Subject: Unmanned rover for tailings ponds

We survey tailings ponds for mines. The banks are too soft to walk on and the water along them is too shallow for our boats. We need an unmanned, battery-powered amphibious rover driven by floating screws, with a small two-wheeled sensor cart that it tows on firm ground. We would take twelve a year.

It must carry 91 kg of instruments afloat. That includes up to 20 kg lowered on a line to 200 m. Rover and cart together should weigh no more than 410 kg. To fit our trailer, the rover with its towing gear taken off may be 2.6 m long and 2.3 m wide. We want 12 km/h on firm ground, 1.5 knots afloat, and four hours' work at an average draw of 2.3 kW. It must stay upright on a 30 degree slope. It works in grit, mud and ice, from -20 to 35 °C.

Our technicians are not trained for high voltage, so please stay below 60 V DC even when fully charged. They must be able to stop the drives from either end of the rover and by radio.

The head of our echo sounder is 140 x 110 x 113 mm, on an M20 stem. It must be under water when afloat and well clear of the ground on land, and it must survive a knock. Our water bottle is 70 mm in diameter and 356 mm long with its release. Two satellite antennas, on 5/8-11 studs, must stand at least 1.5 m apart.

Your light-alloy fabrication shop would build it. We understand that it has no moulds or casting dies, and no machine that takes a whole welded frame.

---

**Enough water under it, and a way to steer on land**

Flotation comes first. At the brief's limits the rover and its instruments weigh about 500 kg, so the screws must displace clearly more than 500 litres inside 2.6 by 2.3 m.

Two full-length screws would float it with the fewest parts. In water I could steer them by driving the sides differently. On firm ground, though, the rover rolls sideways on its screws, and steering then needs the front and rear ends to run at different speeds. One long roller per side can't do that. I take four screws, two in line on each side, 1,440 mm between axes.

Each pontoon is 900 mm long, a 485 mm drum with a cone at each end. That is about 122 + 2 x 13 = 148 litres, or 592 for four. A baffle splits each drum into two watertight rooms of about 74 litres.

Moulded plastic hulls would shrug off dents, but the shop has no moulds. The drums are rolled and the cones spun from 4 mm 5083-H111, then welded. An 8 mm ring stiffens each seam, where the blade root turns the corner.

Three 6 mm blades of 850 mm lead stand 77.5 mm high and taper down the cones. The front and rear screws of a side are of opposite hand, so their sideways pushes cancel when both roll the same way.

**Getting torque below the waterline**

12 km/h on 640 mm tips needs 100 rpm. A 48 V, 3 kW motor turning at 3,040 rpm on the nominal pack voltage, through 20:1 and a 15:19 chain, gives 120 rpm. Rated torque is 9.5 x 25.3 x 0.88 = 210 N m, and chain and bearings must bear 400 N m at peak.

Where does the motor go? Inside the drum it would sit under water in a welded hull that must be cut open to reach it. In line between the pontoons, each reducer and motor is 364 mm long. Two need 728 mm where there is 260 between the end discs, and the rover would grow past 2.6 m. So I put the motors above, 467 mm up a narrow sealed case that hangs between the two pontoons of each side, and drop a greased roller chain to each screw. The motor's lower pad still clears the blade tips by more than 40 mm.

Peak chain pull is 400 / 0.0579 = 6.9 kN, against about 29 kN breaking load for 12B-1. The pinion overhangs its bearings, so the nearer one sees 6.9 x 91.5 / 54 = 11.7 kN. That calls for a roller bearing, NJ 206, with 36 kN static capacity. Instead of an idler, the whole geared motor slides 13 mm up the case on a jack screw. This takes up 26 mm of chain, about 2% of its length.

The shop can't machine a welded frame whole, so the two supports of a pontoon will never be truly in line. Both hold spherical roller bearings, which swivel: a 22208 in the case and a 22205 at the outer strut. The outer housing slides endwise in its split block until the cap is tightened, so fitting it doesn't force the two bearings against each other. At -20 °C an aluminium housing closes on an 80 mm bearing by 80 x 11e-6 x 40 = 0.035 mm, hence C3 clearance. Double lip seals run on chromed lands, and fresh grease pushes the grit out.

**Frame, cage and power**

The frame's main rails are welded 6061-T6 box tube, 76 x 38 x 3 mm, with sleeves wherever a bolt crosses a hollow rail. A tube cage carries the aerials and the sheave. Its knee bars put the satellite antennas 1,660 mm apart, which the roof alone could not.

Fourteen lithium cells in series reach 58.8 V when full, and a fifteenth would break the 60 V limit. Four packs of 44.5 Ah hold 9.2 kWh. They sit along both sides of the centre bay, and each box lifts out after two knobs and a plug are undone. The motor controllers stand over finned heat sinks with their own fans: 545 W / (2 x 8 + 7 W/K) warms the sealed box by 24 K.

A stop button on each end panel and the radio link each open two channels to a safety relay. The relay drops the main contactor and the controllers' enable line. The screw motors' leads stay on the frame, and no cable crosses a turning screw.

**Line, sounder and cart**

The line must drop near the middle, or a load on it trims the rover. It rises from a winch on the front deck to a sheave under the roof and falls through the open centre bay. On the full spool 20 kg needs 196 N x 0.055 m = 10.8 N m, and the gearmotor gives 14. A weak link parts at 300 N if the bottle sticks in the bed.

A fixed sounder head deep enough to work would hang only about 250 mm above the ground, where rocks could catch it. Mine hangs on two parallel 325 mm links. Raised, its face is 430 mm above the ground. A 34 degree swing lowers it 180 mm, to about 154 mm below the estimated empty waterline. With a yoke 60 mm shorter, the 113 mm head would stand 19 mm out of the water. A spring lets it kick back at a knock from ahead, and a slot lets the links ride up at one from below. A heel on each cheek stops the kick at 72 degrees, before the spring meets the lower link.

The rover rolls sideways on land, so the cart is towed from its right side. Pins stop its swing at 77 degrees, to keep the tyres out of the blades. The tongue comes off with four bolts for the trailer.

**Making and assembling twelve a year**

Nearly everything is laser-cut, folded, sawn, turned or milled. Only the fan hoods and the bottle's dock with its cap are sintered in PA12, which needs no mould. The frame is welded first. Enclosures, sounder lift, dock, instrument tray, decks and winch follow, then the cases and drives, pontoons with their struts, batteries, cage and cart. Chains are greased through a cover on each case.

**Where it stands against the request**

- Size: met, 2,362 mm over the tow lugs and 2,080 mm over the blades.
- Mass: missed. I estimate about 460 kg with cart and cables, against 410. The hulls are too weak to be made thinner, and I see no cheap way to save 50 kg. Could you accept that weight, and what larger packs add to it?
- 91 kg afloat: met by estimate, if the load is spread. The rover without cart weighs about 450 kg. Pontoons, blades and cases displace about 625 litres, which leaves 625 - 450 - 91 = 84 kg. One deck alone takes about 25 kg, and all 91 kg on one deck would pitch the rover over. A plate on each deck therefore limits it to 25 kg. With 20 kg on the line, 91 - 20 - 2 x 25 = 21 kg is left for a 315 x 190 mm tray on the bay rails, behind the dock. Between the battery leads it has room for 210 x 190 x 500 mm, or 20 litres, held by straps. The line drops 61 mm behind the middle, the tray lies 245 behind it and the deck 700. With line and tray fully loaded and the front deck empty, the rear deck's plate therefore allows only 15 kg, as 25 - (20 x 61 + 21 x 245) / 700 = 15.9. A heavier single load must ride amidships, where it takes the dock's place.
- 20 kg at 200 m: met on torque and line, of which there is 205 m. The spool under that much tightly wound line is to be tested.
- 12 km/h: to be tested on a nearly empty pack. At nominal voltage the motors give 14.5 km/h.
- 1.5 knots: to be tested. The screws advance 1.7 m/s without slip, and 0.77 is needed.
- Four hours: missed on a cold or aged pack. A new, warm one gives 9.2 / 2.3 = 4.0 h, with no reserve. The packs must grow by what age and cold take, which has to be measured at -20 °C, and that adds mass. It comes off the 84 kg of buoyancy left, so flotation must then be checked again.
- 30 degree slope: met standing still. It would tip only with its centre of mass above 720 / tan 30 = 1,247 mm, and the decks are at 936. On the move it isn't shown: braking downhill helps to tip it, so the height of the centre of mass and the hardest stop have to be worked out.
- Below 60 V: the full battery gives 58.8 V at rest. Braking the drives on a full battery could push that higher, and only 1.2 V is left, so the controllers' voltage limit is to be tested.
- Stops at both ends and by radio: provided, circuit to be tested.
- Antennas: met, 1,660 mm.
- Water bottle: met, 70 mm in the dock's 74 mm bore, and 356 mm long where the dock's mouth lies 362 mm below the bottle's top.
- Sounder head: 430 mm clear of the ground on land. Under water: met by estimate when level, even with the rover empty, as the head reaches 154 mm down and is 113 mm high, which leaves 41 mm of water over it. With 91 kg aboard the rover sits about 60 mm lower. With 25 kg on the rear deck alone it sits only 16 mm lower and trims 3 degrees, which lifts the head's front edge 740 x tan 3 = 39 mm and leaves 41 + 16 - 39 = 18. That is too little to rest on an estimate: the depth is to be tested, and the yoke lengthened if the head surfaces. Knocks are to be tested. Nothing gives at a knock from the side, which is the way the rover rolls on land. There the leading screws shield the head: they can't climb a rock higher than their 320 mm radius, and the raised head still hangs 430 - 320 = 110 mm above that. The controls must therefore bar rolling until the head is up; that interlock isn't in the model yet.
- Grit, mud, ice and -20 to 35 °C: to be tested.

The weakest spot is the welded hull. I estimate 65 MPa in the skin at rated torque with a rough stone against a blade, and 120 at peak. A slippery stone raises the rated figure to about 105. Annealed 5052 beside a weld is only sure of about 65, so hulls and blades are of 5083, which is sure of about 125 there. Until a pontoon has been loaded on the bench, the controllers must limit the torque to 170 N m (the model still allows 210), or 105 x 170 / 210 = 85 MPa. Even 5083 won't cover a slippery stone at peak, 105 x 400 / 210 = 200 MPa, so after that test the limit still stays at the rated 210 N m. The brakes aren't bound by it. Dropped by a stop on the move, they hold at least 16 x 25.3 = 405 N m, or 105 x 405 / 210 = 203 MPa at a slippery stone. That is over the 125, so a softer brake or a stronger blade root must be drawn before release. After such a stop among stones the hulls must be checked for cracks before the rover goes afloat. None of these figures covers fatigue at the welds, which every stone adds to; their life has to be worked out too.

The model that follows doesn't have the larger packs yet. They must be in it before I release it for building.

design.py (build123d, millimetres) builds the pieces and their assembly, and ends with product, the parts list, where each made piece names the folder of its shop programs. Its other words: bodies: what moves as one, the first standing still; joins: how the copies of a body hold; joints: a tree, each at 0 in the pose drawn; stops: copies that meet at the end of a range; loops: pins that close a linkage; couples: gears, screws, belts and cables; rolls: how it runs on the floor; springs: their two ends; cables: drawn only; order: each copy with the way it comes from, and how far; show: about six seconds of the product at work; along: threaded on before the wire is fixed; digs: goes into the ground; carries: the load of its use; yearly: how many are made in a year; spec: the ratings, loads, sizes and flows of such a product; drives: what moves each axis; tools: tool points with their payload. Part 1 of 7:

FILE: design.py
"""Amphibious survey rover on four screw pontoons, with its towed sensor cart.

x runs across, y along the screws, z up; the front end faces -y. A piece that stands at each
corner is laid out for the rear right one and reflected to the others."""

import math
from functools import cache

from build123d import *


def sin(degrees):
    return math.sin(math.radians(degrees))


def cos(degrees):
    return math.cos(math.radians(degrees))


def tan(degrees):
    return math.tan(math.radians(degrees))


def polar(radius, degrees):
    return radius * cos(degrees), radius * sin(degrees)


def circle_of(diameter, count, first=0):
    return [polar(diameter / 2, first + 360 * k / count) for k in range(count)]


def four(x, y):
    return [(i * x, j * y) for i in (-1, 1) for j in (-1, 1)]


# ---- Shop standards
CLEAR = {3: 3.4, 4: 4.5, 5: 5.5, 6: 6.6, 8: 9, 10: 11, 12: 13.5, 16: 17.5}  # clearance holes, ISO 273 medium
PITCH = {3: 0.5, 4: 0.7, 5: 0.8, 6: 1, 8: 1.25, 10: 1.5, 12: 1.75, 16: 2}
TAP_DRILL = {3: 2.5, 4: 3.3, 5: 4.2, 6: 5, 8: 6.8, 10: 8.5, 16: 14}
FOAM, FOAM_GAP = 3, 2  # closed-cell nitrile foam under lids and covers, and the gap that it is squeezed to
RIVET_NUT, FLOOR_NUT, COOLER_NUT = (7, 9.8, 5.5), (9, 12, 6.5), (6, 9, 4.5)  # M5, set in a round tube, and M6 and M4, set in a floor: hole, length, thread
ROOT_GAP = 0.1  # between pieces that are welded along a curve
K5 = 0.006  # on the radius of a bearing's seat
COPE_LAND = 4  # the ears of a coped tube are cut off this far before the other tube's axis
SHEET, THIN_SHEET, THIN_WALL = 2, 1.5, 2  # boxes; panels, baffles and ducts; the lightly loaded tubes
LEAD_IN = 0.5  # chamfer at the mouth of a seat
K7 = 0.009  # off the radius of a bearing's seat in aluminium
NIPPLE, NIPPLE_THREAD = 6, 11  # DIN 71412 A, M6 x 1; every bearing that is not sealed takes waterproof calcium sulphonate grease
SLEEVE = {8: 13, 10: 16}  # a tube of this size is welded in wherever a bolt crosses a hollow rail
SLEEVE_HOLE = {bolt: outside + 0.25 for bolt, outside in SLEEVE.items()}

# ---- Pontoons
SCREW_X, SCREW_Z, PONTOON_Y = 720, 320, 588
PONTOON_HALF, DRUM_HALF, DRUM_R = 450, 330, 242.5
DRUM_SKIN, SKIN = 4, 4  # of drum and cone; a stone against a blade puts 65 MPa in them at rated torque and 120 at peak
SEAM_RING = (18, 8)  # depth and thickness of the rib between drum and cone, where a blade's root turns the corner; only its edge lies outside
STARTS, LEAD, TIP_R, BLADE = 3, 850, 320, 6
NOSE_RUN, NOSE_TIP_R = 110, 185  # a blade runs this far down each cone, and its tip falls evenly to this radius
MID_SPAN, NOSE_SPAN = 360 * DRUM_HALF / LEAD, 360 * NOSE_RUN / LEAD  # degrees that a blade segment covers
BUTT = 0.05  # degrees left open at each end of a segment, for the butt weld
HUB_R, HUB_FLANGE_R, HUB_FLANGE, HUB_DEEP, HUB_FLOOR, RECESS_R, RECESS = 106, 115, 4, 21, 5, 91, 12
CONE_DEEP, CONE_BEND = PONTOON_HALF - HUB_FLANGE - DRUM_HALF, 8
CONE_RIM = (DRUM_R - SKIN / 2 * cos(45), CONE_DEEP - SKIN / 2 * cos(45))
CONE_LINE = [(HUB_R + 0.5, SKIN / 2), (CONE_RIM[0] - CONE_RIM[1] + SKIN / 2, SKIN / 2), CONE_RIM]  # middle of the wall, at 45 degrees
DISC_R, DISC, DISC_SPIGOT, PILOT_R, PILOT = 120, 8, 2, 20, 6
DISC_BOLTS, FLANGE_BOLTS = circle_of(196, 6), circle_of(68, 6, 30)
FLANGE_R, FLANGE = 45, 12
HUB_THREAD = 14
HUB_PROFILE = [(5, -RECESS - HUB_FLOOR), (RECESS_R - 2, -RECESS - HUB_FLOOR), (RECESS_R - 2, -HUB_DEEP), (HUB_R, -HUB_DEEP, 1), (HUB_R, -HUB_FLANGE), (HUB_FLANGE_R, -HUB_FLANGE),
               (HUB_FLANGE_R, 0, 0.5), (RECESS_R, 0, 0.5), (RECESS_R, -HUB_FLANGE), (RECESS_R - 2, -HUB_FLANGE), (RECESS_R - 2, -RECESS), (5, -RECESS)]
DISC_PROFILE = [(PILOT_R, 0, 0.5), (RECESS_R - 5, 0), (RECESS_R - 5, -DISC_SPIGOT), (RECESS_R - 0.03, -DISC_SPIGOT, 0.5), (RECESS_R - 0.03, 0), (DISC_R, 0, 0.5), (DISC_R, DISC, 1),
                (PILOT_R, DISC, 0.5)]
DISC_FACE = PONTOON_HALF + DISC

# ---- Outer supports; the bearing is a spherical roller bearing 22205 C3 (44 kN static, 4.5 in a bump), in a closed housing full of grease, behind two seals on a chromed land
STRUT_Y, STRUT_ANGLE, STRUT_WIDE, STRUT_THICK, BOX_WALL = 1088, 49, 51, 25, 3
END_BEARING, END_SEAL, END_PLUG = (25, 52, 18), (32, 52, 7), 7
HOUSING_R, HOUSING_Z, HOUSING_NIPPLE = 32, (-18, 42), 30  # from the bearing's shoulder
END_SEAL_Z, HOUSING_SHOULDER = [HOUSING_Z[0] + k * END_SEAL[2] for k in (1, 2)], 23  # the seals' backs; the shoulder's bore
HOUSING_PROFILE = [(END_SEAL[1] / 2, HOUSING_Z[0], 0.8), (HOUSING_R, HOUSING_Z[0], 1), (HOUSING_R, HOUSING_Z[1], 1.5), (END_BEARING[1] / 2 - K7, HOUSING_Z[1], 0.8),
                   (END_BEARING[1] / 2 - K7, 0), (HOUSING_SHOULDER, 0), (HOUSING_SHOULDER, END_SEAL_Z[1]), (END_SEAL[1] / 2, END_SEAL_Z[1])]
AXLE_SEAT = STRUT_Y - END_BEARING[2] / 2 - PONTOON_Y - DISC_FACE  # from the disc to the bearing
AXLE_END = AXLE_SEAT + END_BEARING[2] - 0.5
AXLE_PROFILE = [(0, -PILOT), (PILOT_R - 0.02, -PILOT, 1), (PILOT_R - 0.02, 0), (FLANGE_R, 0, 0.5), (FLANGE_R, FLANGE, 1), (END_SEAL[0] / 2, FLANGE, 2), (END_SEAL[0] / 2, AXLE_SEAT, 1),
                (END_BEARING[0] / 2 + K5, AXLE_SEAT), (END_BEARING[0] / 2 + K5, AXLE_END, 1), (0, AXLE_END)]
BLOCK_WIDE, BLOCK_HIGH, CAP_EAR, CAP_CROWN, CAP_SCREW, SPLIT = 100, 46, 20, 40, 41, 0.15  # the cap's screws, at 10 N m, clamp the housing, whose wall keeps the bearing round
BRACE_ANGLE, BRACE_X, BRACE = 19, 160, 25
PLATE, THICK_PLATE = 6, 8
GUSSET_LONG, GUSSET_DROP = 100, 130
FOOT_LONG, FOOT_WIDE, CHEEK_HIGH = 150, 88, 62
CHEEK_BOLTS, CHEEK_BOLT_Z = (985, 1020, 1055), 645
BRACKET_LEG, BRACKET_LONG, BRACKET_PITCH, BRACKET_ROWS, BRACKET_TOE = 80, 100, 70, (25, 63), 64
TOW_WIDE, TOW_PLATE, TOW_LUG, TOW_REACH, TOW_R, TOW_Z = 102, 12, 20, 30, 24, 657
TOW_BOLTS = [(402, z) for z in (635, 675)]  # the tow plate spans from these, in the end rail, to the strut's cheek
SHACKLE_PIN, SHACKLE_JAW, SHACKLE_BAR = 19, 27, 16  # 5/8 inch bow shackle

# ---- Frame
RAIL_X, RAIL_Z, RAIL_HALF, RAIL_WIDE, RAIL_HIGH = 436, 655, 1115, 38, 76
RAIL_TOP, RAIL_BOTTOM = RAIL_Z + RAIL_HIGH / 2, RAIL_Z - RAIL_HIGH / 2
RAIL_IN, RAIL_OUT = RAIL_X - RAIL_WIDE / 2, RAIL_X + RAIL_WIDE / 2
CROSS_Y, STRINGER_X, STRINGER = 365, 160, (25, 38)
BAY = (CROSS_Y + RAIL_WIDE / 2, RAIL_HALF - RAIL_WIDE)  # an end bay, from the crossmember to the end rail
TOP_X, TOP_Y, TOP_Z, TOP_TUBE, TOP_WALL, DECK_TUBE_Y = 497, 957, 912, 42, 3, 490
DECK_Z = TOP_Z + TOP_TUBE / 2
RAIL_SCREW_Y = 195  # a fixing point on the outside of each upper rail, over each reducer, blanked by its screw
POST_Y, POST = 1090, 38
POST_FOOT, POST_HEAD = Vector(RAIL_X, POST_Y, RAIL_TOP), Vector(TOP_X, TOP_Y, TOP_Z)
FLOOR, FLOOR_X, FLOOR_Y = 3, (148, 425), (550, 1045)
FLOOR_HOLES = [(x, y) for x in (200, 330) for y in (570, 900)]
FLOOR_Z = RAIL_TOP + FLOOR
STRIP, STRIP_WIDE, END_STRIP, SIDE_STRIP, SIDE_STRIP_WIDE = 6, 30, 880, (570, 920), 20
BAY_RAIL_X = 145  # two rails in the centre bay carry a heavy payload amidships, in the dock's place
END_SLOPE, SIDE_SLOPE = math.hypot(POST_Y - TOP_Y, TOP_Z - RAIL_TOP), math.hypot(TOP_X - RAIL_X, TOP_Z - RAIL_TOP)
END_PANEL_OUT, SIDE_PANEL_OUT = 8, -4  # a panel's inner face, from the plane of the tubes' axes
END_SCREWS, END_TABS, SIDE_SCREWS, SIDE_PANEL_Y = range(-426, 427, 213), (18, 162), (590, 745, 900), 515  # the tabs: up each post
STOP_X, STOP_UP, ISOLATOR_X, STOP_HOLE, ISOLATOR_HOLE = 315, 120, 250, 22.3, 32.5
ISOLATOR_BOLTS, ISOLATOR_DEEP, ISOLATOR_STUDS = [(-43, 0), (43, 0)], 42, [(0, -15), (0, 15)]
STUD, LUG = 20, (4, 55)  # M10; a cable lug's palm and its length from the stud
DECK, DECK_HALF, DECK_Y, DECK_LIP = 2.5, 470, (440, 965), 20
DECK_TOP = DECK_Z + DECK
DECK_SCREWS = [(x, y) for x in (-420, 0, 420) for y in (DECK_TUBE_Y, TOP_Y)]
WHIP, WHIP_LUG, WHIP_STUD = (-494, 1095), 12, 30

# ---- Cage: each side lies in one leaning plane through an upper rail; points are (y, height in that plane)
CAGE_LEAN, CAGE_TUBE, CAGE_WALL, CAGE_BEND = 13.5, 25, 2, 50
SADDLE_LONG, SADDLE_WIDE, SADDLE_LOW, SADDLE_TOP = 96, 28, 19, 35
SADDLES, SADDLE_SLEEVE = (589, 894), (-21.5, 19.5)  # the sleeve: from and to, across the upper rail
HOOP_FOOT, KNEE, EAVE = Vector(923, SADDLE_TOP), Vector(825, 192), Vector(260, 486)
HOOP_LINE = [Vector(-p.X, p.Y) for p in (HOOP_FOOT, KNEE, EAVE)] + [EAVE, KNEE, HOOP_FOOT]
LEG_WAY, RAFTER_WAY = (KNEE - HOOP_FOOT).normalized(), (EAVE - KNEE).normalized()
NODE = 28  # from a corner of the hoop to the tube that meets it there
STAY_LINE = (Vector(558, SADDLE_TOP), EAVE - RAFTER_WAY * 20)
DIAGONAL_LINE = (Vector(610, SADDLE_TOP), KNEE - LEG_WAY * NODE)
KNEE_BAR, ROOF_BAR = KNEE + RAFTER_WAY * NODE, EAVE - Vector(NODE, 0)
ROOF_Z, ROOF = TOP_Z + EAVE.Y * cos(CAGE_LEAN) + CAGE_TUBE / 2, 3
WING_X, WING_HALF, SCALLOP = (232, 392), 244, ((232, 165), (310, 70))
ROOF_HALF, ROOF_TONGUE = 225, 60
ROOF_SCREWS = four(190, ROOF_BAR.X)
ROOF_PORT, ROOF_PORT_Y = 16, -130  # spare holes for the customer's instruments: a port, a ring round it, and two rows
ROOF_RING, ROOF_ROWS_Y, ROOF_ROWS = four(44, 55) + [(-50, 0), (50, 0)], 12, (40, 35, 2, 4)
SHEAVE_BAR_Y, SHEAVE_BAR_WALL = 40, 6  # with the rear roof bar it carries the sheave, up to the winch's stall
GNSS_Y, GNSS_PAD, GNSS_PAD_THICK, GNSS_EAR = 830, (60, 70), 5, (42, 40, 5)  # an ear under each edge of the pad: reach, drop, thickness
GNSS_Z = TOP_Z + KNEE_BAR.Y * cos(CAGE_LEAN) + CAGE_TUBE / 2
TALL_AERIAL, SHORT_AERIAL, STUB_AERIAL, SIDE_CAMERA = (260, 195), (385, -195), (345, 0), (300, 125)  # on the right wing; the left one is the same, turned half round
MOUNT_SHEET, MOUNT_HIGH, MOUNT_WIDE, MOUNT_SCREWS = 4, 60, 40, [(48, -10), (48, 10)]
TURRET, REAR_CAMERA, CAMERA_THREAD = (15, -275), (40, 170), (6.35, 1.27)  # 1/4-20
RADIO, RADIO_Y = (420, 180, 85), -110
RADIO_SCREWS = four(190, 70)

# ---- Drive, in the frame of a case: x up the case from the screw axis, y outboard, z along the screw from the case's middle
CASE_LEAN, CASE_R, CASE_OPEN, CASE_WALL = 12, 82, 68, 3
CHAIN_PITCH, CHAIN_LINKS, ROLLER, CHAIN_PLATE, CHAIN_INSIDE = 19.05, 66, 12.07, 16.1, 11.68  # ISO 606 12B-1
WHEEL_TEETH, PINION_TEETH, REDUCTION = 19, 15, 20  # 25.3 to 1 in all
WHEEL_PITCH_R, PINION_PITCH_R = (CHAIN_PITCH / 2 / sin(180 / teeth) for teeth in (WHEEL_TEETH, PINION_TEETH))


def chain_centres():
    """The distance between the sprockets at which the chain closes, and the lean of its runs."""
    lean = 0
    for _ in range(5):
        wrapped = WHEEL_TEETH * (0.5 + lean / 180) + PINION_TEETH * (0.5 - lean / 180)
        centres = (CHAIN_LINKS - wrapped) * CHAIN_PITCH / 2 / cos(lean)
        lean = math.degrees(math.asin((WHEEL_PITCH_R - PINION_PITCH_R) / centres))
    return round(centres, 2), lean


DROP, CHAIN_LEAN = chain_centres()
CHAIN_RUN = DROP * cos(CHAIN_LEAN) / CHAIN_PITCH  # in pitches
CASE_TOP = DROP + 82
WALL_IN, WALL_OUT, RING = 72, 82, 9
WRAP_HALF = WALL_IN - RING  # wall and ring meet metal to metal, on two dowels and anaerobic flange sealant
SEAM_R = (CASE_R + CASE_OPEN) / 2
WALL_SCREWS = [polar(SEAM_R, a) for a in (125, 162, 198, 235)] + [(x, i * SEAM_R) for x in (*range(20, 441, 105), CASE_TOP - 7) for i in (-1, 1)]
WALL_POCKET, WALL_POCKET_R, WALL_POCKET_X = (280, 124, 7), 20, 220  # in the inner face, between cartridge and jack, for lightness
DOWEL, DOWELS = (6.01, 14), [(-SEAM_R, 0), (CASE_TOP - 7, 0)]  # ISO 8734, 6 m6
DOWEL_PRESS, DOWEL_SEAT, DOWEL_DEEP = 5.98, 6.02, 6.5  # reamed: tight in the ring, a slip fit in the wall
DOWEL_SLOT = (7.6, 6.1)  # the wall takes the upper dowel in a slot that points at the lower one
DRAIN, DRAIN_BOSS, DRAIN_HOLE = (16, 1.5, 12), 28, 28.25  # the plug at the case's lowest point: thread, pitch, length
COVER_X, COVER, WINDOW = 406, (270, 126, 3), (226, 84)
COVER_SCREWS = [(x, i * 53) for x in range(-123, 124, 41) for i in (-1, 1)] + [(-123, 0), (123, 0)]
HANGER_Y, LUG_X, LUG_WIDE = 56, (315, 535), 48  # the lugs stand on the rings
SHIM = (36, 2)  # width and thickness; the lugs pass the hangers with 2 to spare on each side, and shims of 0.5 to 4 are picked to fill what the welding leaves
LUG_Y = HANGER_Y + THICK_PLATE + SHIM[1]
TIE, TIE_AT = (44, 3), (509, 868)  # the plate between the hangers, above the case: height and thickness; x and z
WEB, WEB_Z = 95, 670  # between the hangers, it takes the screws' thrust to the rail
VENT_X = 480  # lets the case breathe above the water
LUG_BOLTS = [(x, -CASE_R - 30) for x in (335, 425, 515)]
SPROCKET_Z, SPROCKET_LONG, TOOTH = 11, 35, 11.1
CHAIN_Z, HUB_Z = SPROCKET_Z + TOOTH / 2, SPROCKET_Z + SPROCKET_LONG
MAIN_BEARING, MAIN_Z = (40, 80, 23), HUB_Z + 8  # spherical roller bearing 22208 C3; it swivels like the outer one, so frame and strut need no aligning
LAND_Z, SEAL, SEAL_Z = MAIN_Z + MAIN_BEARING[2], (50, 72, 8), (93, 108)
BORE_CLIP, BORE_GROOVE = 2.5, (41.75, MAIN_Z - 2.65, MAIN_Z)  # DIN 472, 80 x 2.5
SPACER_PROFILE = [(MAIN_BEARING[0] / 2 + 0.05, HUB_Z, 0.5), (24.5, HUB_Z, 0.5), (24.5, MAIN_Z, 0.5), (MAIN_BEARING[0] / 2 + 0.05, MAIN_Z, 0.5)]
SHAFT_FACE = PONTOON_Y - DISC_FACE
SHAFT_BORE = (28, 52)  # blind, from the flange, for lightness
WHEEL_BORE, WHEEL_KEY, PINION_BORE, PINION_KEY, KEY_Z = 38, (10, 8, 32), 30, (8, 7, 32), 29.5  # two opposite ISO 773 keys in each sprocket
KEY_SUNK = {10: 5, 8: 4}
NUT_THREAD, NUT_Z, SHAFT_TIP = (35, 1.5), 2, 1  # KMK 7; it clamps sprocket, spacer and inner ring solid against the shoulder, and its set screw locks it
SHAFT_PROFILE = [(0, SHAFT_TIP), (NUT_THREAD[0] / 2, SHAFT_TIP, 1.2), (NUT_THREAD[0] / 2, 15), (WHEEL_BORE / 2 - 0.01, 15, 0.5), (WHEEL_BORE / 2 - 0.01, HUB_Z + 2), (MAIN_BEARING[0] / 2 + K5, HUB_Z + 2, 0.5),
                 (MAIN_BEARING[0] / 2 + K5, LAND_Z), (SEAL[0] / 2, LAND_Z, 1.5), (SEAL[0] / 2, SHAFT_FACE - FLANGE), (FLANGE_R, SHAFT_FACE - FLANGE, 0.5), (FLANGE_R, SHAFT_FACE, 0.5),
                 (PILOT_R - 0.02, SHAFT_FACE), (PILOT_R - 0.02, SHAFT_FACE + PILOT, 1), (SHAFT_BORE[0] / 2, SHAFT_FACE + PILOT),
                 (SHAFT_BORE[0] / 2, SHAFT_FACE + PILOT - SHAFT_BORE[1]), (0, SHAFT_FACE + PILOT - SHAFT_BORE[1])]
THREAD_RELIEF = (16.3, 12, 15)  # radius, from, to
CARTRIDGE_R, CARTRIDGE_FLANGE, CARTRIDGE_BOLTS = 48, (70, 14), circle_of(116, 6, 30)
CARTRIDGE_NOSE, MAIN_SEAT = SEAL_Z[1] + SEAL[2], MAIN_BEARING[1] / 2 - K7
CARTRIDGE_PROFILE = [(MAIN_SEAT, HUB_Z, 0.5), (CARTRIDGE_R - 0.02, HUB_Z, 1), (CARTRIDGE_R - 0.02, WALL_OUT), (CARTRIDGE_FLANGE[0], WALL_OUT, 0.5), (CARTRIDGE_FLANGE[0], WALL_OUT + CARTRIDGE_FLANGE[1], 1),
                     (FLANGE_R, WALL_OUT + CARTRIDGE_FLANGE[1]), (FLANGE_R, CARTRIDGE_NOSE, 1), (SEAL[1] / 2, CARTRIDGE_NOSE, 0.8), (SEAL[1] / 2, SEAL_Z[0]), (35, SEAL_Z[0]), (35, LAND_Z), (MAIN_SEAT, LAND_Z)]
GREASE_WAYS = [(CARTRIDGE_FLANGE[0], 89), (FLANGE_R, 104.5)]  # radius and z: to the bearing, and between the seals, whence grease drives the mud out under the outer lip
CARTRIDGE_RING, BELL_RING, SLIDE_RING, MOUNT_RING = (128, 2.5), (113, 2), (120, 2), (120, 2)  # O-rings in face grooves: bore, cord
RING_GROOVE = {2.5: (3.6, 1.9), 2: (2.7, 1.5)}  # width and depth, by cord
PINION_BEARING, PINION_BEARING_Z = (30, 62, 16), (HUB_Z, 100)  # a roller bearing NJ 206 C3 beside the sprocket (11.7 kN at peak, of 36 static) and a 6206-2RS C3 behind it
# The geared motor sits on a plate that a screw jacks up the case: 13 of travel takes up 26 of chain, its whole wear of 2%
SLIDE, SLIDE_SLOTS, TAKE_UP, COUNTERBORE = (146, 132, 15), four(54, 54), (-1, 13), (17.5, 10.5)
BELL_Z, SLIDE_TRAVEL, SLIDE_MIDDLE = WALL_OUT + SLIDE[2], TAKE_UP[1] - TAKE_UP[0], DROP + sum(TAKE_UP) / 2
JACK, JACK_SCREWS, JACK_LONG = (20, 60), [(0, -19), (0, 19)], 50
JACK_X = DROP - SLIDE[0] / 2 - 3 - JACK[0] / 2
BELL_R, BELL_SPIGOT_R, BELL_SEAT, REDUCER_Z = 62, 38, PINION_BEARING[1] / 2 - K7, 196
REDUCER_SPIGOT, REDUCER_SHAFT, REDUCER_BOLTS = (80, 5), (25, 50), circle_of(100, 4, 45)  # face of a size 120 planetary reducer
BELL_HOLES, BELL_HOLE = [spot for k, spot in enumerate(circle_of(97, 20, 45)) if k % 5], 12  # between the reducer's screws, inside the O-rings, for lightness
BELL_PROFILE = [(BELL_SEAT, HUB_Z + 1, 0.5), (BELL_SPIGOT_R - 0.02, HUB_Z + 1, 1), (BELL_SPIGOT_R - 0.02, BELL_Z), (BELL_R, BELL_Z, 0.5), (BELL_R, REDUCER_Z, 1.5),
                (REDUCER_SPIGOT[0] / 2, REDUCER_Z, 0.5), (REDUCER_SPIGOT[0] / 2, 116), (BELL_SEAT, 116, 0.5), (BELL_SEAT, PINION_BEARING_Z[1]),
                (27, PINION_BEARING_Z[1]), (27, HUB_Z + PINION_BEARING[2]), (BELL_SEAT, HUB_Z + PINION_BEARING[2])]
SLEEVE_R, SLEEVE_END, SLEEVE_FLOOR, SLEEVE_KEY = 22, 188, 138, (146, 15.8)  # the keyway: where it ends, and its floor from the axis
PINION_SHOULDER = PINION_BEARING_Z[1] + PINION_BEARING[2]
PINION_PROFILE = [(0, 6), (PINION_BORE / 2 + K5, 6, 1), (PINION_BORE / 2 + K5, PINION_SHOULDER), (19, PINION_SHOULDER), (19, PINION_SHOULDER + 4), (SLEEVE_R, PINION_SHOULDER + 4, 1),
                  (SLEEVE_R, SLEEVE_END, 1), (REDUCER_SHAFT[0] / 2 + 0.01, SLEEVE_END, 0.5), (REDUCER_SHAFT[0] / 2 + 0.01, SLEEVE_FLOOR), (0, SLEEVE_FLOOR)]
CLIP_GROOVE = (14.3, SPROCKET_Z - 1.8, SPROCKET_Z - 0.2)  # DIN 471, 30 x 1.5
RELIEF_HOLE = 12  # the slotting tool runs out into it
REDUCER_R, RING_GEAR_Z, REDUCER_FLANGE_Z, MOTOR_Z = 57.5, (262, 322), 337, 395
MOUNT_SQUARE, MOTOR_PILOT, MOTOR_BOLTS = 130, 114.3, circle_of(149.2, 4, 45)  # NEMA 56C face
MOUNT_BORE, MOUNT_SPIGOT, MOUNT_RECESS = 106, 3, 4  # NEMA 56C: a spigot for the reducer's recess, a recess for the motor's spigot
MOUNT_PORT, RELEASE_Z = (16, 1.5), 364  # a tapped port on each side of the brake: a vent inboard, and outboard a plug over its hand release
MOTOR_R, FIN_Z, MOTOR_END, FINS = 100, (425, 520), 560, 36
MOTOR_COVER_R, MOTOR_COVER_SCREWS = 68, circle_of(118, 6, 30)
MOTOR_SHAFT, MOTOR_KEY, MOTOR_THREAD = 15.88, 4.76, (9.53, 25.4 / 16)  # NEMA 56C: 5/8 inch, 3/16 inch, 3/8-16
MOTOR_PADS, PAD_HIGH, MOTOR_LEAD_Z = (403, 547), 104, 410
FAN, FAN_Z, FAN_HOLES, FAN_PLATE = (120, 25), 475, four(52.5, 52.5), 3
HOOD_ROWS = [(-85, 50, 66), (-45, 58, 69), (0, 61, 62), (35, 59, 44), (62, 42, 10)]  # along the motor, half width, height
HOOD_WALL, HOOD_BASE, HOOD_CREST = 2.5, (132, 5), [(-64, 64), (-56, 80), (-32, 64)]
GRILLE, GRILLE_SLOT = range(-44, 45, 11), 8  # keeps fingers out of the fan on both sides

# ---- Batteries and enclosures
TRAY_X, TRAY, TRAY_LIP = (160, 425), 3, 28
BATTERY, BATTERY_AT, BATTERY_FLOOR, BATTERY_EAR = (190, 330, 179), (311, 177), 3, 36
BATTERY_TOE, KEEPER, KNOB_STUD = 12, (14, 690, 21), 14  # a box's toe slips off the keeper's slope and slides under it, and two knobs hold its ear
KEEPER_SECTION = [(0, 0), (KEEPER[0], 0), (KEEPER[0], KEEPER[2]), (KEEPER[0] - 1, KEEPER[2]), (0, 1)]
BATTERY_PORT, ELBOW = 50, (44, 55, 28)  # the thread of a box's socket and vent; the plug's outlet: from the wall, its length and diameter
BATTERY_Z = RAIL_TOP + TRAY + BATTERY_FLOOR
BATTERY_KNOBS = [(-BATTERY[0] / 2 - 20, j * 110) for j in (-1, 1)]
PACK, PACK_PAD, PACK_BAY = (156, 296, 176), 3, (60, 35)  # the bay between its two stacks, where the socket is wired: width, and height of the terminals
PACKING, PACKING_Y = (120, 100, 16), 88  # firm foam on all four sides of the pack and under the lid
RIM, RIM_WIDE, RIM_THREAD, HANDLE_PITCH = 12, 14, 7.5, 120
POWER_BOX, POWER_AT = (740, 400, 159), (0, 730)
CONTROL_BOX, CONTROL_AT = (240, 390, 134), (285, -735)
SOUNDER, SOUNDER_AT = (220, 290, 120), (-265, -735)
CHASSIS, EAR = 5, 4  # the plate in an enclosure, and the feet of the units on it
CHASSIS_Z = FLOOR_Z + SHEET + CHASSIS
GLAND = {16: (19, 23, 8, 22, 5, 10), 25: (30, 30, 10, 32, 6, 17), 40: (53, 46, 15, 50, 9, 30), 50: (60, 48, 15, 60, 9, 38)}  # flats, height, thread, nut's flats, nut's height, bore
PLUG = {16: (20, 3, 14, 12, 36), 40: (52, 5, 40, 22, 55), 50: (68, 5, 58, 24, 62)}  # a panel socket's flange, its height, the nose's thread, its height; the plug's height
LOW, HIGH, STOP_ROW, CONTROL_ROW, DATA_ROW = 740, 812, 785, 800, 770  # the rows of sockets and glands
PACK_DATA_X, FAN_PORT, VENT_PORT_X = (340, 375), (243, 735), (100, 235)  # the packs' data lead leaves one box and enters the other; the coolers' leads; each box's vent
MAINS_X = (-65, -20)  # to the isolator and back; far from it, so that the cables have room to bend and slack to draw the panel off
POWER_PORTS = {1: [("Motor socket", x, LOW) for x in (-300, -200, 200, 300)] + [("Power gland", x, z) for x in (-110, 110) for z in (LOW, HIGH)]
               + [("Conduit socket", -250, HIGH)] + [("Small socket", x, HIGH) for x in (160, 200, 250, 300, PACK_DATA_X[0])],
               -1: [("Power gland", x, STOP_ROW) for x in MAINS_X] + [("Small socket", -STOP_X, STOP_ROW), ("Box vent", VENT_PORT_X[0], STOP_ROW)]
               + [("Small socket", i * FAN_PORT[0], FAN_PORT[1]) for i in (-1, 1)]}  # by wall (1 faces the centre bay): fitting, x, z
CONTROL_PORTS = {1: [("Small socket", x, CONTROL_ROW) for x in range(215, 376, 40)] + [("Small socket", x, DATA_ROW) for x in (235, 275, 315)] + [("Small socket", PACK_DATA_X[1], LOW)],
                 -1: [("Small socket", STOP_X, STOP_ROW), ("Box vent", VENT_PORT_X[1], STOP_ROW)]}
PORT_THREAD = {"Power gland": 25, "Small socket": 16, "Motor socket": 40, "Conduit socket": 40, "Box vent": 16}
CONTROLLER_X, CONTROLLER_MIDDLE = (212, 308), 690
UNITS = {  # bought units in the enclosures: width, length, height, and their places
    "Motor controller": ((86, 150, 60), [(x, CONTROLLER_MIDDLE) for x in (-CONTROLLER_X[1], -CONTROLLER_X[0], *CONTROLLER_X)]),
    "Fuse block": ((260, 44, 125), [(0, 625)]),
    "Contactor": ((72, 72, 85), [(100, 850)]),
    "Safety relay": ((23, 100, 115), [(-342, 843)]),
    "Motor bus": ((240, 40, 60), [(0, 745)]),
    "Converter": ((70, 90, 40), [(-10, 845), (-100, 845)]),
    "Computer": ((150, 110, 60), [(285, -815)]),
    "Payload driver": ((150, 70, 50), [(285, -680)]),
    "Shunt regulator": ((100, 44, 40), [(265, -596)]),
}
UNIT_Z = dict.fromkeys(UNITS, CHASSIS_Z) | {"Motor controller": FLOOR_Z + SHEET}  # the controllers stand on the tub's floor, the rest on the chassis plates
POWER_CHASSIS = [(-150, 585), (150, 585), (150, 914), (-354, 914), (-354, 780), (-150, 780)]
# Under each pair of controllers a heat sink is bonded to the floor with conductive sealant, and their screws go into it. A fan draws air from the rear bay and blows it
# through a duct along the fins: 8 W/K each beside the box's own 7, so that the 545 W of full rated drive warm it by 24 K
SINK, SINK_X, SINK_FINS, SINK_FIN, SINK_PITCH = (182, 190, 5), 272, 16, (2, 40), 12
DUCT_WIDE, DUCT_DEEP, DUCT_Y, FLOOR_WINDOW = 196, 45, (592, 1040), (190, 288)
COOLER, COOLER_AT, COOLER_HOLES, COOLER_MOUTH, COOLER_GUARD = (92, 38), (315, 985), four(41.25, 41.25), 88, 1.5
BOARD, BOARD_AT, BOARD_HOLES, BOARD_LIFT = (120, 90, 1.6), (-245, 838), four(55, 40), 10
PORTS = {"supply": (36, 35), "rear stop": (-30, 35), "front bay": (24, -35), "roof": (-26, -35), "contactor": (52, 14), "controllers": (52, -14), "safety relay": (-52, 0)}  # its sockets

# ---- Payloads
CASE, CASE_AT = (245, 360, 125), (-308, -720)
CASE_SCREWS = four(90, 140)
PIVOT, PIVOT_HOLE = 10, 10.1  # the sheave's axle and every pivot of the sonar lift is a ground shoulder screw, whose nut tightens on its shoulder
WINCH_X, WINCH_Y, WINCH_Z, WINCH_FACE, WINCH_PLATE = -60, -DECK_TUBE_Y, 1004, -115, 5
WINCH_FOOT, WINCH_BOLT_Y = (24, 50), 32  # its screws go through the deck into a lug on each side of the deck tube
WINCH_BOLTS, GEARMOTOR_BOLTS, WINCH_SHAFT = [(WINCH_FACE - x, WINCH_Y + j * WINCH_BOLT_Y) for x in WINCH_FOOT for j in (-1, 1)], circle_of(48, 4, 45), 14
SPOOL_R, SPOOL_CORE_R, SPOOL_HALF, SPOOL_CHEEK, SPOOL_PIN_Z, WOUND_R = 60, 25, 28, 3, -38, 54
SPOOL_ROOT = 7  # the cheeks thicken to this at the core, where the wound line presses them apart
SPOOL_FACE = SPOOL_HALF + SPOOL_ROOT
SPOOL_PROFILE = [(WINCH_SHAFT / 2 + 0.01, -45, 0.5), (18, -45, 0.5), (18, -SPOOL_FACE), (SPOOL_CORE_R, -SPOOL_FACE), (SPOOL_R, -SPOOL_HALF - SPOOL_CHEEK, 0.5),
                 (SPOOL_R, SPOOL_HALF + SPOOL_CHEEK, 0.5), (SPOOL_CORE_R, SPOOL_FACE), (WINCH_SHAFT / 2 + 0.01, SPOOL_FACE, 0.5)]
SHEAVE_Y, SHEAVE_Z, SHEAVE_R, SHEAVE_WIDE, LINE_R, LINE = 30, 1285, 35, 16, 31, 1.3
SHEAVE_PROFILE = [(PIVOT_HOLE / 2, -SHEAVE_WIDE / 2, 0.5), (SHEAVE_R, -SHEAVE_WIDE / 2, 1), (SHEAVE_R, SHEAVE_WIDE / 2, 1), (PIVOT_HOLE / 2, SHEAVE_WIDE / 2, 0.5)]
SHEAVE_GROOVE, SHEAVE_GAP, SHEAVE_CHEEK = (LINE_R - LINE / 2, -5.5, 5.5), 17, 4
LINE_KEEPER, LINE_KEEPERS = 8, [polar(SHEAVE_R + 4.7, angle) for angle in (10, 100)]  # closer to the rim than the line is thick
SAMPLER_AT, RELEASE, SAMPLER_R = (WINCH_X, SHEAVE_Y + LINE_R, 985), (18, 70), 35  # its top when home; its release's radius and length
WEAK_LINK = (7, 32, 8)  # diameter, length, stud; a sampler that sticks in the bed is lost at 300 N, before it can pull the rover over
DOCK_BORE, DOCK_WALL, DOCK_MOUTH, DOCK_TOP, DOCK_SPIGOT, DOCK_WINDOW = SAMPLER_R + 2, 3, 62, -150, 6, (96, 30)  # radii, and z from the sampler's top
DOCK_FOOT, DOCK_FLANGE, DOCK_SCREWS = RAIL_TOP + PLATE - SAMPLER_AT[2], (122, 8), four(53, 53)
DOCK_PLATE, DOCK_PLATE_WINDOW = (315, 170), (90, 120, 75)  # the window: width, length, x
DOCK_EAR, DOCK_KNOB_R, DOCK_INSERT, CAP_PLATE = (24, 12), 66, (8, 11.4, 9.5, 1.3), 6  # an ear's width and depth; a heat-set insert's hole and length, and its head
DOCK_NUTS = four(BAY_RAIL_X, 55)
INSTRUMENT_TRAY, INSTRUMENT_TRAY_Y, INSTRUMENT_NUTS = (315, 190, 4), 245, four(BAY_RAIL_X, 80)  # on the bay rails behind the dock, for 21 kg
LOAD_PLATE, LOAD_PLATE_AT = (120, 40), (-250, 925)  # on the rear deck; the front one is the same, turned half round
HOME_SWITCH, HOME_AT, HOME_SCREWS = (64, 24, 12), (-DOCK_BORE - DOCK_WALL, -195), [(-26, 0), (26, 0)]  # on a flat of the dock: y and z
PIVOT_Y, PIVOT_Z, LINK_LONG, LINK, LINK_TAIL, LINK_GAP = -415, (663, 723), 325, (50, 25), 14, 53
LINK_MITRE = 30  # a link's front end leans back at the top, so that the kick spring passes it
LUG_GAP = 23  # between the two lugs that the actuator's rod hangs in
ROD_PIN, ACTUATOR, STROKE, EYE = (115, 28), 155, 50, 20  # the rod's pin ahead of the upper pivot and above it; pin to pin
ACTUATOR_Z = PIVOT_Z[1] + ROD_PIN[1] + math.sqrt(ACTUATOR ** 2 - ROD_PIN[0] ** 2)
LIFT_BOLTS = four(62, 20)
ROD_SLOT = (62, 10.3)  # the links hang on the rod's pin, and ride up past it at a knock from below or behind
CROSS_PIN, UP_STOP = (10, 80), (-24, 18)  # one lies over the lower link and ends that ride
SONAR_Y, SONAR_PLATE_Z, SONAR, SONAR_PAD, SONAR_PLATE = PIVOT_Y - LINK_LONG, 546, (140, 110, 113), 3, (100, 80)
# At a knock from ahead the transducer kicks back about the head's lower pivot; a spring brings its yoke home
HEAD_GAP, KICK_PINS = 68, (Vector(-40, 15), Vector(-45, 150))  # the spring's pins in the yoke and in the cheeks, from that pivot
KICK_HEEL = Vector(-21.5, -50)  # the cheeks' lower front corner; it stops the yoke's pin before the spring meets the lower link
KICK_SPRING = (3.5, 28, 24, 129)  # wire, outside, coils, free length

# ---- Towed cart
TONGUE_Z, TONGUE, TONGUE_WIDE, TONGUE_WALL, TONGUE_FLANGE = 445, 38, 76, 4, 10  # it bears all the screws' pull across its end
HITCH_X, HITCH_PAD, HITCH_BOLTS = 1385, (100, 136, 12), four(36, 52)
CLEVIS_LONG, CLEVIS, EYE_R, HITCH_HOLE, HITCH_SPACER = 110, 5, 24, 16.5, 25
# The cart swings, pitches and rolls on three greased sleeves
KNUCKLE, KNUCKLE_END, PITCH_X, HITCH_BORE = TONGUE - 1, 20, HITCH_X + 90, HITCH_SPACER + 0.5
STOP_PIN, SWING_STOP, ROLL_STOP = 16, Vector(-17, 45), 32  # from the hitch's pin; above the swivel's axis. They keep the tyres out of the blades
SWIVEL_BLOCK, SWIVEL_WASHER = 25, (17, 40, 6)
CART_X, CART, CART_TUBE, CART_Z = 2050, (280, 360), 20, (415, 495)
WHEEL_R, WHEEL_Y, TYRE, FORK_Y, WHEEL_SLEEVE, CART_AXLE, TREADS = 190, 155, 150, 69, 130, 20, 14
NOSE_X = CART_X - CART[0] / 2 - STRIP
SWIVEL_X = NOSE_X - (TONGUE - KNUCKLE) / 2
DRAWBAR_X = (PITCH_X + 30 + STRIP, SWIVEL_X - SWIVEL_BLOCK)

BASE, TOP = (Align.CENTER, Align.CENTER, Align.MIN), (Align.CENTER, Align.CENTER, Align.MAX)


# ==== Sketches that several pieces use


def chamfered(profile):
    """The corners of a turned profile; a third figure is that corner's chamfer."""
    corners = []
    for before, point, after in zip(profile[-1:] + profile[:-1], profile, profile[1:] + profile[:1]):
        here = Vector(*point[:2])
        steps = [(Vector(*other[:2]) - here).normalized() * point[2] for other in (before, after)] if len(point) > 2 else [Vector()]
        corners += [(round((here + step).X, 4), round((here + step).Y, 4)) for step in steps]
    return corners


def half_section(profile):
    with BuildSketch(Plane.XZ) as sketch:
        Polygon(*chamfered(profile), align=None)
    return sketch.sketch


def groove_section(radius, low, high):
    return half_section([(radius, low), (radius + 80, low), (radius + 80, high), (radius, high)])


def bent_section(plane, line, thick, radius):
    """Sheet of one thickness along a middle line, with round bends of that inner radius."""
    with BuildLine() as middle:
        FilletPolyline(*line, radius=radius + thick / 2)
    with BuildSketch(plane) as sketch:
        with BuildLine():
            sides = []
            for side in (thick / 2, -thick / 2):
                for edge in middle.wire().order_edges():
                    points = [edge @ t + (edge % t).cross(Vector(0, 0, side)) for t in (0, 0.5, 1)]
                    Line(points[0], points[2]) if edge.geom_type == GeomType.LINE else ThreePointArc(*points)
                sides.append([middle.wire() @ t + (middle.wire() % t).cross(Vector(0, 0, side)) for t in (0, 1)])
            for ends in zip(*sides):
                Line(*ends)
        make_face()
    return sketch.sketch


def drilling(plane, points, diameter):
    with BuildSketch(plane) as sketch:
        with Locations(*points):
            Circle(diameter / 2)
    return sketch.sketch


def cope_plane(at, way, outward):
    """At a tube's end: z runs along the tube that it meets, x points away from its own length."""
    way, outward = Vector(way).normalized(), Vector(outward)
    return Plane(at, x_dir=outward - way * outward.dot(way), z_dir=way)


def cope_section(plane, diameter):
    with BuildSketch(plane) as sketch:
        Circle(diameter / 2 + ROOT_GAP)
        with Locations((-COPE_LAND, 0)):
            Rectangle(150, 60, align=(Align.MIN, Align.CENTER))
    return sketch.sketch


def case_outline(radius, top):
    with BuildSketch() as sketch:
        Circle(radius)
        Rectangle(top, 2 * radius, align=(Align.MIN, Align.CENTER))
    return sketch.sketch


# ==== Forms that several pieces share


def plate(size, thick, holes=(), corner=3):
    """A flat rectangle about z = 0; holes are (points, diameter)."""
    with BuildPart() as piece:
        with BuildSketch():
            RectangleRounded(*size, corner) if corner else Rectangle(*size)
            for points, diameter in holes:
                with Locations(*points):
                    Circle(diameter / 2, mode=Mode.SUBTRACT)
        extrude(amount=thick / 2, both=True)
    return piece.part


def box_tube(wide, high, long, across=(), upright=(), wall=BOX_WALL):
    """Box section along x about its middle; holes across it are at (x, z), upright ones at (x, y)."""
    with BuildPart() as tube:
        with BuildSketch(Plane.YZ):
            Rectangle(wide, high)
            Rectangle(wide - 2 * wall, high - 2 * wall, mode=Mode.SUBTRACT)
        extrude(amount=long / 2, both=True)
        for plane, holes in ((Plane.XZ, across), (Plane.XY, upright)):
            for points, diameter in holes:
                extrude(drilling(plane, points, diameter), amount=max(wide, high), both=True, mode=Mode.SUBTRACT)
    return tube.part


def round_tube(diameter, wall, span, copes=(), cuts=(), nuts=()):
    """Round tube along x. copes: (plane, diameter met); cuts: planes that face the scrap; nuts: holes for rivet nuts in its top, by x."""
    with BuildPart() as tube:
        with BuildSketch(Plane.YZ.offset(span[0] - 60)):
            Circle(diameter / 2)
            Circle(diameter / 2 - wall, mode=Mode.SUBTRACT)
        extrude(amount=span[1] - span[0] + 120)
        for plane, met in copes:
            extrude(cope_section(plane, met), amount=150, both=True, mode=Mode.SUBTRACT)
        for plane in cuts:
            split(bisect_by=plane, keep=Keep.BOTTOM)
        if nuts:
            extrude(drilling(Plane.XY, [(x, 0) for x in nuts], RIVET_NUT[0]), amount=diameter, mode=Mode.SUBTRACT)
    return tube.part


def turned(profile, grooves=(), holes=()):
    """A turned piece about z; holes are (points, diameter) and run right through."""
    with BuildPart() as piece:
        revolve(half_section(profile), Axis.Z)
        for groove in grooves:
            revolve(groove_section(*groove), Axis.Z, mode=Mode.SUBTRACT)
        for points, diameter in holes:
            extrude(drilling(Plane.XY, points, diameter), amount=400, both=True, mode=Mode.SUBTRACT)
    return piece.part


def sleeve(bore, outside, long, low=0):
    return turned([(bore / 2, low), (outside / 2, low), (outside / 2, low + long), (bore / 2, low + long)])


def round_bar(diameter, long):
    with BuildPart() as bar:
        Cylinder(diameter / 2, long)
    return bar.part


def thread(male, d, pitch, start, end):
    start, end = ((0, 0, p) if isinstance(p, (int, float)) else p for p in (start, end))
    return {"male": male, "d": d, "pitch": pitch, "from": list(start), "to": list(end)}


def tapped(d, points, start, end):
    return [thread(False, d, PITCH[d], (x, y, start), (x, y, end)) for x, y in points]


def frame(origin, x, z):
    return Plane(origin, x_dir=x, z_dir=z).location


# ==== Pontoons


def along_axis(radius, thick):
    """How far a blade of that thickness measures along the screw, at that radius."""
    return thick * math.hypot(1, LEAD / (2 * math.pi * radius))


def flight(radii, angles, faces=(-BLADE / 2, BLADE / 2)):
    """A right-handed helical band; its middle passes the x axis, and faces are its two sides' distances from that middle."""
    start = Plane.XZ.rotated((0, 0, angles[0]))
    start.origin = (0, 0, LEAD * angles[0] / 360)
    stations = (radii[0], sum(radii) / 2, radii[1])
    with BuildPart() as band:
        with BuildSketch(start):
            with BuildLine():
                lower, upper = (ThreePointArc(*[(r, along_axis(r, face)) for r in stations]) for face in faces)
                Line(lower @ 0, upper @ 0)
                Line(lower @ 1, upper @ 1)
            make_face()
        helix = Edge.make_helix(LEAD, LEAD * (angles[1] - angles[0]) / 360, stations[1])
        sweep(path=Location(start.origin, (0, 0, angles[0])) * helix, is_frenet=True)
    return band.part


def nose_edges():
    """The root and the tip of a blade on the cone, as radius and angle."""
    root, tip, steps = [], [], 8
    for k in range(steps + 1):
        angle = BUTT + (NOSE_SPAN - BUTT) * k / steps
        run = LEAD * angle / 360
        root.append((DRUM_R + SKIN * cos(45) - run + along_axis(DRUM_R - run, BLADE / 2) + 2 * ROOT_GAP, angle))
        tip.append((TIP_R - (TIP_R - NOSE_TIP_R) * k / steps, angle))
    return root, tip


def handed(part):
    with BuildPart() as other_hand:
        add(mirror(part, Plane.XZ, mode=Mode.PRIVATE))
    return other_hand.part


@cache
def make_right_hand_blade():
    return flight((DRUM_R + ROOT_GAP, TIP_R), (BUTT - MID_SPAN / 2, MID_SPAN / 2 - BUTT))


@cache
def make_left_hand_blade():
    return handed(make_right_hand_blade())


@cache
def make_right_hand_blade_end():
    with BuildPart() as blade:
        add(flight((DRUM_R - NOSE_RUN - 10, TIP_R + 10), (-3, NOSE_SPAN + 3)))
        with BuildSketch(Plane.XY.offset(-30)):
            with BuildLine():
                root, tip = (Spline([polar(*point) for point in edge]) for edge in nose_edges())
                Line(root @ 0, tip @ 0)
                Line(root @ 1, tip @ 1)
            make_face()
        extrude(amount=NOSE_RUN + 60, mode=Mode.INTERSECT)
    return blade.part


@cache
def make_left_hand_blade_end():
    return handed(make_right_hand_blade_end())


def make_drum():
    half = DRUM_HALF - SEAM_RING[1]
    return sleeve(2 * (DRUM_R - DRUM_SKIN), 2 * DRUM_R, 2 * half, -half)  # rolled, with one butt-welded seam


def make_seam_ring():
    return sleeve(2 * (DRUM_R - SEAM_RING[0]), 2 * DRUM_R, SEAM_RING[1], -SEAM_RING[1])


def make_baffle():
    with BuildPart() as baffle:
        Cylinder(DRUM_R - DRUM_SKIN - ROOT_GAP, THIN_SHEET)  # makes two watertight rooms
    return baffle.part


def make_cone():
    with BuildPart() as cone:
        revolve(bent_section(Plane.XZ, CONE_LINE, SKIN, CONE_BEND), Axis.Z)
    return cone.part


def make_hub():
    with BuildPart() as hub:
        revolve(half_section(HUB_PROFILE), Axis.Z)
        extrude(drilling(Plane.XY, DISC_BOLTS, 8), amount=-HUB_THREAD, mode=Mode.SUBTRACT)  # blind, so the hull stays sealed
        extrude(drilling(Plane.XY, DISC_BOLTS, TAP_DRILL[8]), amount=-HUB_THREAD - 3, mode=Mode.SUBTRACT)
    return hub.part


def screw_plug(d, long, head, key):
    with BuildPart() as plug:
        Cylinder(head / 2, 3, align=BASE)
        Cylinder(d / 2, long, align=TOP)
        with BuildSketch(Plane.XY.offset(3)):
            RegularPolygon(key / 2, 6, major_radius=False)
        extrude(amount=-key, mode=Mode.SUBTRACT)
    return plug.part


def make_test_plug():
    return screw_plug(10, 8, 14, 5)


def make_end_disc():
    return turned(DISC_PROFILE, holes=[(DISC_BOLTS, CLEAR[8]), (FLANGE_BOLTS, CLEAR[10])])


def make_stub_axle():
    with BuildPart() as axle:
        add(turned(AXLE_PROFILE, holes=[(FLANGE_BOLTS, 10)]))
        extrude(drilling(Plane.XY.offset(AXLE_END), [(0, 0)], 10), amount=-20, mode=Mode.SUBTRACT)
        extrude(drilling(Plane.XY.offset(AXLE_END), [(0, 0)], TAP_DRILL[10]), amount=-24, mode=Mode.SUBTRACT)
    return axle.part


def make_axle_washer():
    return sleeve(10.5, 30, 2.5)


# ==== Outer supports, in the frame of a strut: x up the strut from the screw axis, z along the screw

STRUT_FRAME = frame((SCREW_X, STRUT_Y, SCREW_Z), (-cos(STRUT_ANGLE), 0, sin(STRUT_ANGLE)), (0, 1, 0))
FOOT_Z = RAIL_BOTTOM - PLATE
STRUT_LONG = (FOOT_Z - SCREW_Z) / sin(STRUT_ANGLE)
BRACE_TOP = Vector(BRACE_X, STRUT_Y, FOOT_Z - PLATE)
BRACE_WAY = Vector(-cos(BRACE_ANGLE), 0, sin(BRACE_ANGLE))
BRACE_LONG = (-Plane(STRUT_FRAME).to_local_coords(BRACE_TOP).Y - STRUT_WIDE / 2) / sin(STRUT_ANGLE - BRACE_ANGLE)
BRACE_FRAME = frame(BRACE_TOP - BRACE_WAY * BRACE_LONG, BRACE_WAY, (0, 1, 0))


def mitred_tube(wide, span, mitres):
    """Box section along x; each end leans by its mitre, toward +x on the +y side."""
    with BuildPart() as tube:
        with BuildSketch():
            Polygon(*[(span[end] + side * wide / 2 * tan(mitres[end]), side * wide / 2) for end, side in ((0, -1), (1, -1), (1, 1), (0, 1))], align=None)
        extrude(amount=STRUT_THICK / 2, both=True)
        Box(4 * span[1], wide - 2 * BOX_WALL, STRUT_THICK - 2 * BOX_WALL, mode=Mode.SUBTRACT)
    return tube.part


STRUT_MITRES, BRACE_MITRES = (0, STRUT_ANGLE - 90), (90 - STRUT_ANGLE + BRACE_ANGLE, BRACE_ANGLE - 90)


def make_strut():
    return mitred_tube(STRUT_WIDE, (BLOCK_HIGH, STRUT_LONG), STRUT_MITRES)


def make_brace():
    return mitred_tube(BRACE, (0, BRACE_LONG), BRACE_MITRES)

def make_bearing_block():
    with BuildPart() as block:
        with BuildSketch() as outline:
            with Locations((SPLIT, 0)):
                Rectangle(BLOCK_HIGH - SPLIT, BLOCK_WIDE, align=(Align.MIN, Align.CENTER))
            chamfer(outline.vertices().group_by(Axis.X)[-1], 8)
            Circle(HOUSING_R, mode=Mode.SUBTRACT)  # the housing takes its place endwise before the cap is tightened
        extrude(amount=STRUT_THICK / 2, both=True)
        screws = [(-CAP_SCREW, 0), (CAP_SCREW, 0)]
        extrude(drilling(Plane.YZ.offset(SPLIT), screws, 8), amount=19, mode=Mode.SUBTRACT)
        extrude(drilling(Plane.YZ.offset(SPLIT), screws, TAP_DRILL[8]), amount=22, mode=Mode.SUBTRACT)
    return block.part


def make_bearing_cap():
    with BuildPart() as cap:
        with BuildSketch() as outline:
            half = [(-SPLIT, BLOCK_WIDE / 2), (-CAP_EAR, BLOCK_WIDE / 2), (-CAP_EAR, HOUSING_R), (-CAP_CROWN, 15)]
            Polygon(*half, *[(x, -y) for x, y in half[::-1]], align=None)
            fillet([corner for corner in outline.vertices() if abs(abs(corner.Y) - HOUSING_R) < 1], 6.5)
            Circle(HOUSING_R, mode=Mode.SUBTRACT)
        extrude(amount=STRUT_THICK / 2, both=True)
        extrude(drilling(Plane.YZ, [(-CAP_SCREW, 0), (CAP_SCREW, 0)], CLEAR[8]), amount=-CAP_CROWN, mode=Mode.SUBTRACT)
    return cap.part


def make_bearing_housing():
    """Grease goes in behind the plug, through the bearing, fills the room between the seals, and drives the mud out under the outer lip."""
    with BuildPart() as housing:
        revolve(half_section(HOUSING_PROFILE), Axis.Z)
        extrude(drilling(Plane.YZ, [(0, HOUSING_NIPPLE)], NIPPLE), amount=HOUSING_R, mode=Mode.SUBTRACT)
    return housing.part


def make_end_seal():
    return lip_seal(*END_SEAL)


def make_bearing_plug():
    radius = END_BEARING[1] / 2
    return turned([(0, 0), (0, -2), (radius - 2, -2), (radius - 2, -END_PLUG), (radius, -END_PLUG, 0.7), (radius, 0, 0.5)])


def make_grease_nipple():
    with BuildPart() as nipple:
        revolve(half_section([(0, -5.5), (NIPPLE / 2, -5.5, 0.5), (NIPPLE / 2, 3), (2.2, 5), (2.2, 6.5), (3.25, 8), (3.25, 9), (2, 10.5), (0, 10.5)]), Axis.Z)
        with BuildSketch():
            RegularPolygon(3.5, 6, major_radius=False)
        extrude(amount=3)
    return nipple.part


def make_strut_foot():
    return plate((FOOT_WIDE, FOOT_LONG), PLATE, corner=2)


def make_strut_cheek():
    holes = [(y - RAIL_HALF + FOOT_LONG / 2, CHEEK_BOLT_Z - RAIL_BOTTOM - CHEEK_HIGH / 2) for y in CHEEK_BOLTS]
    return plate((FOOT_LONG, CHEEK_HIGH), PLATE, [(holes, CLEAR[10])], corner=2)


def make_strut_gusset():
    with BuildPart() as gusset:
        with BuildSketch():
            Polygon((0, 0), (0, GUSSET_LONG), (-8, GUSSET_LONG), (-GUSSET_DROP, 6), (-GUSSET_DROP, 0), align=None)
        extrude(amount=PLATE / 2, both=True)
    return gusset.part


def make_brace_foot():
    return plate((BRACKET_LONG, 66), PLATE, [([(i * BRACKET_PITCH / 2, -20) for i in (-1, 1)], CLEAR[8])])


def make_brace_bracket():
    with BuildPart() as bracket:
        with BuildSketch(Plane.YZ):
            Rectangle(BRACKET_LEG, PLATE, align=Align.MIN)
            Rectangle(PLATE, BRACKET_LEG, align=Align.MIN)
        extrude(amount=BRACKET_LONG / 2, both=True)
        extrude(drilling(Plane.XZ, [(i * BRACKET_PITCH / 2, z) for i in (-1, 1) for z in BRACKET_ROWS], CLEAR[8]), amount=-PLATE, mode=Mode.SUBTRACT)
        extrude(drilling(Plane.XY, [(i * BRACKET_PITCH / 2, BRACKET_TOE) for i in (-1, 1)], CLEAR[8]), amount=PLATE, mode=Mode.SUBTRACT)
    return bracket.part


def make_tow_plate():
    holes = [(x - RAIL_X, z - (FOOT_Z + RAIL_TOP) / 2) for x, z in TOW_BOLTS]
    return plate((TOW_WIDE, RAIL_HIGH + PLATE), TOW_PLATE, [(holes, CLEAR[10])], corner=5)


def make_tow_sleeve():
    return sleeve(10, SLEEVE[10], RAIL_WIDE, -RAIL_WIDE / 2)  # tapped


def make_tow_lug():
    with BuildPart() as lug:
        with BuildSketch():
            Circle(TOW_R)
            Rectangle(TOW_REACH, 2 * TOW_R, align=(Align.MAX, Align.CENTER))
            Circle(SHACKLE_PIN / 2 + 0.75, mode=Mode.SUBTRACT)
        extrude(amount=TOW_LUG / 2, both=True)
    return lug.part
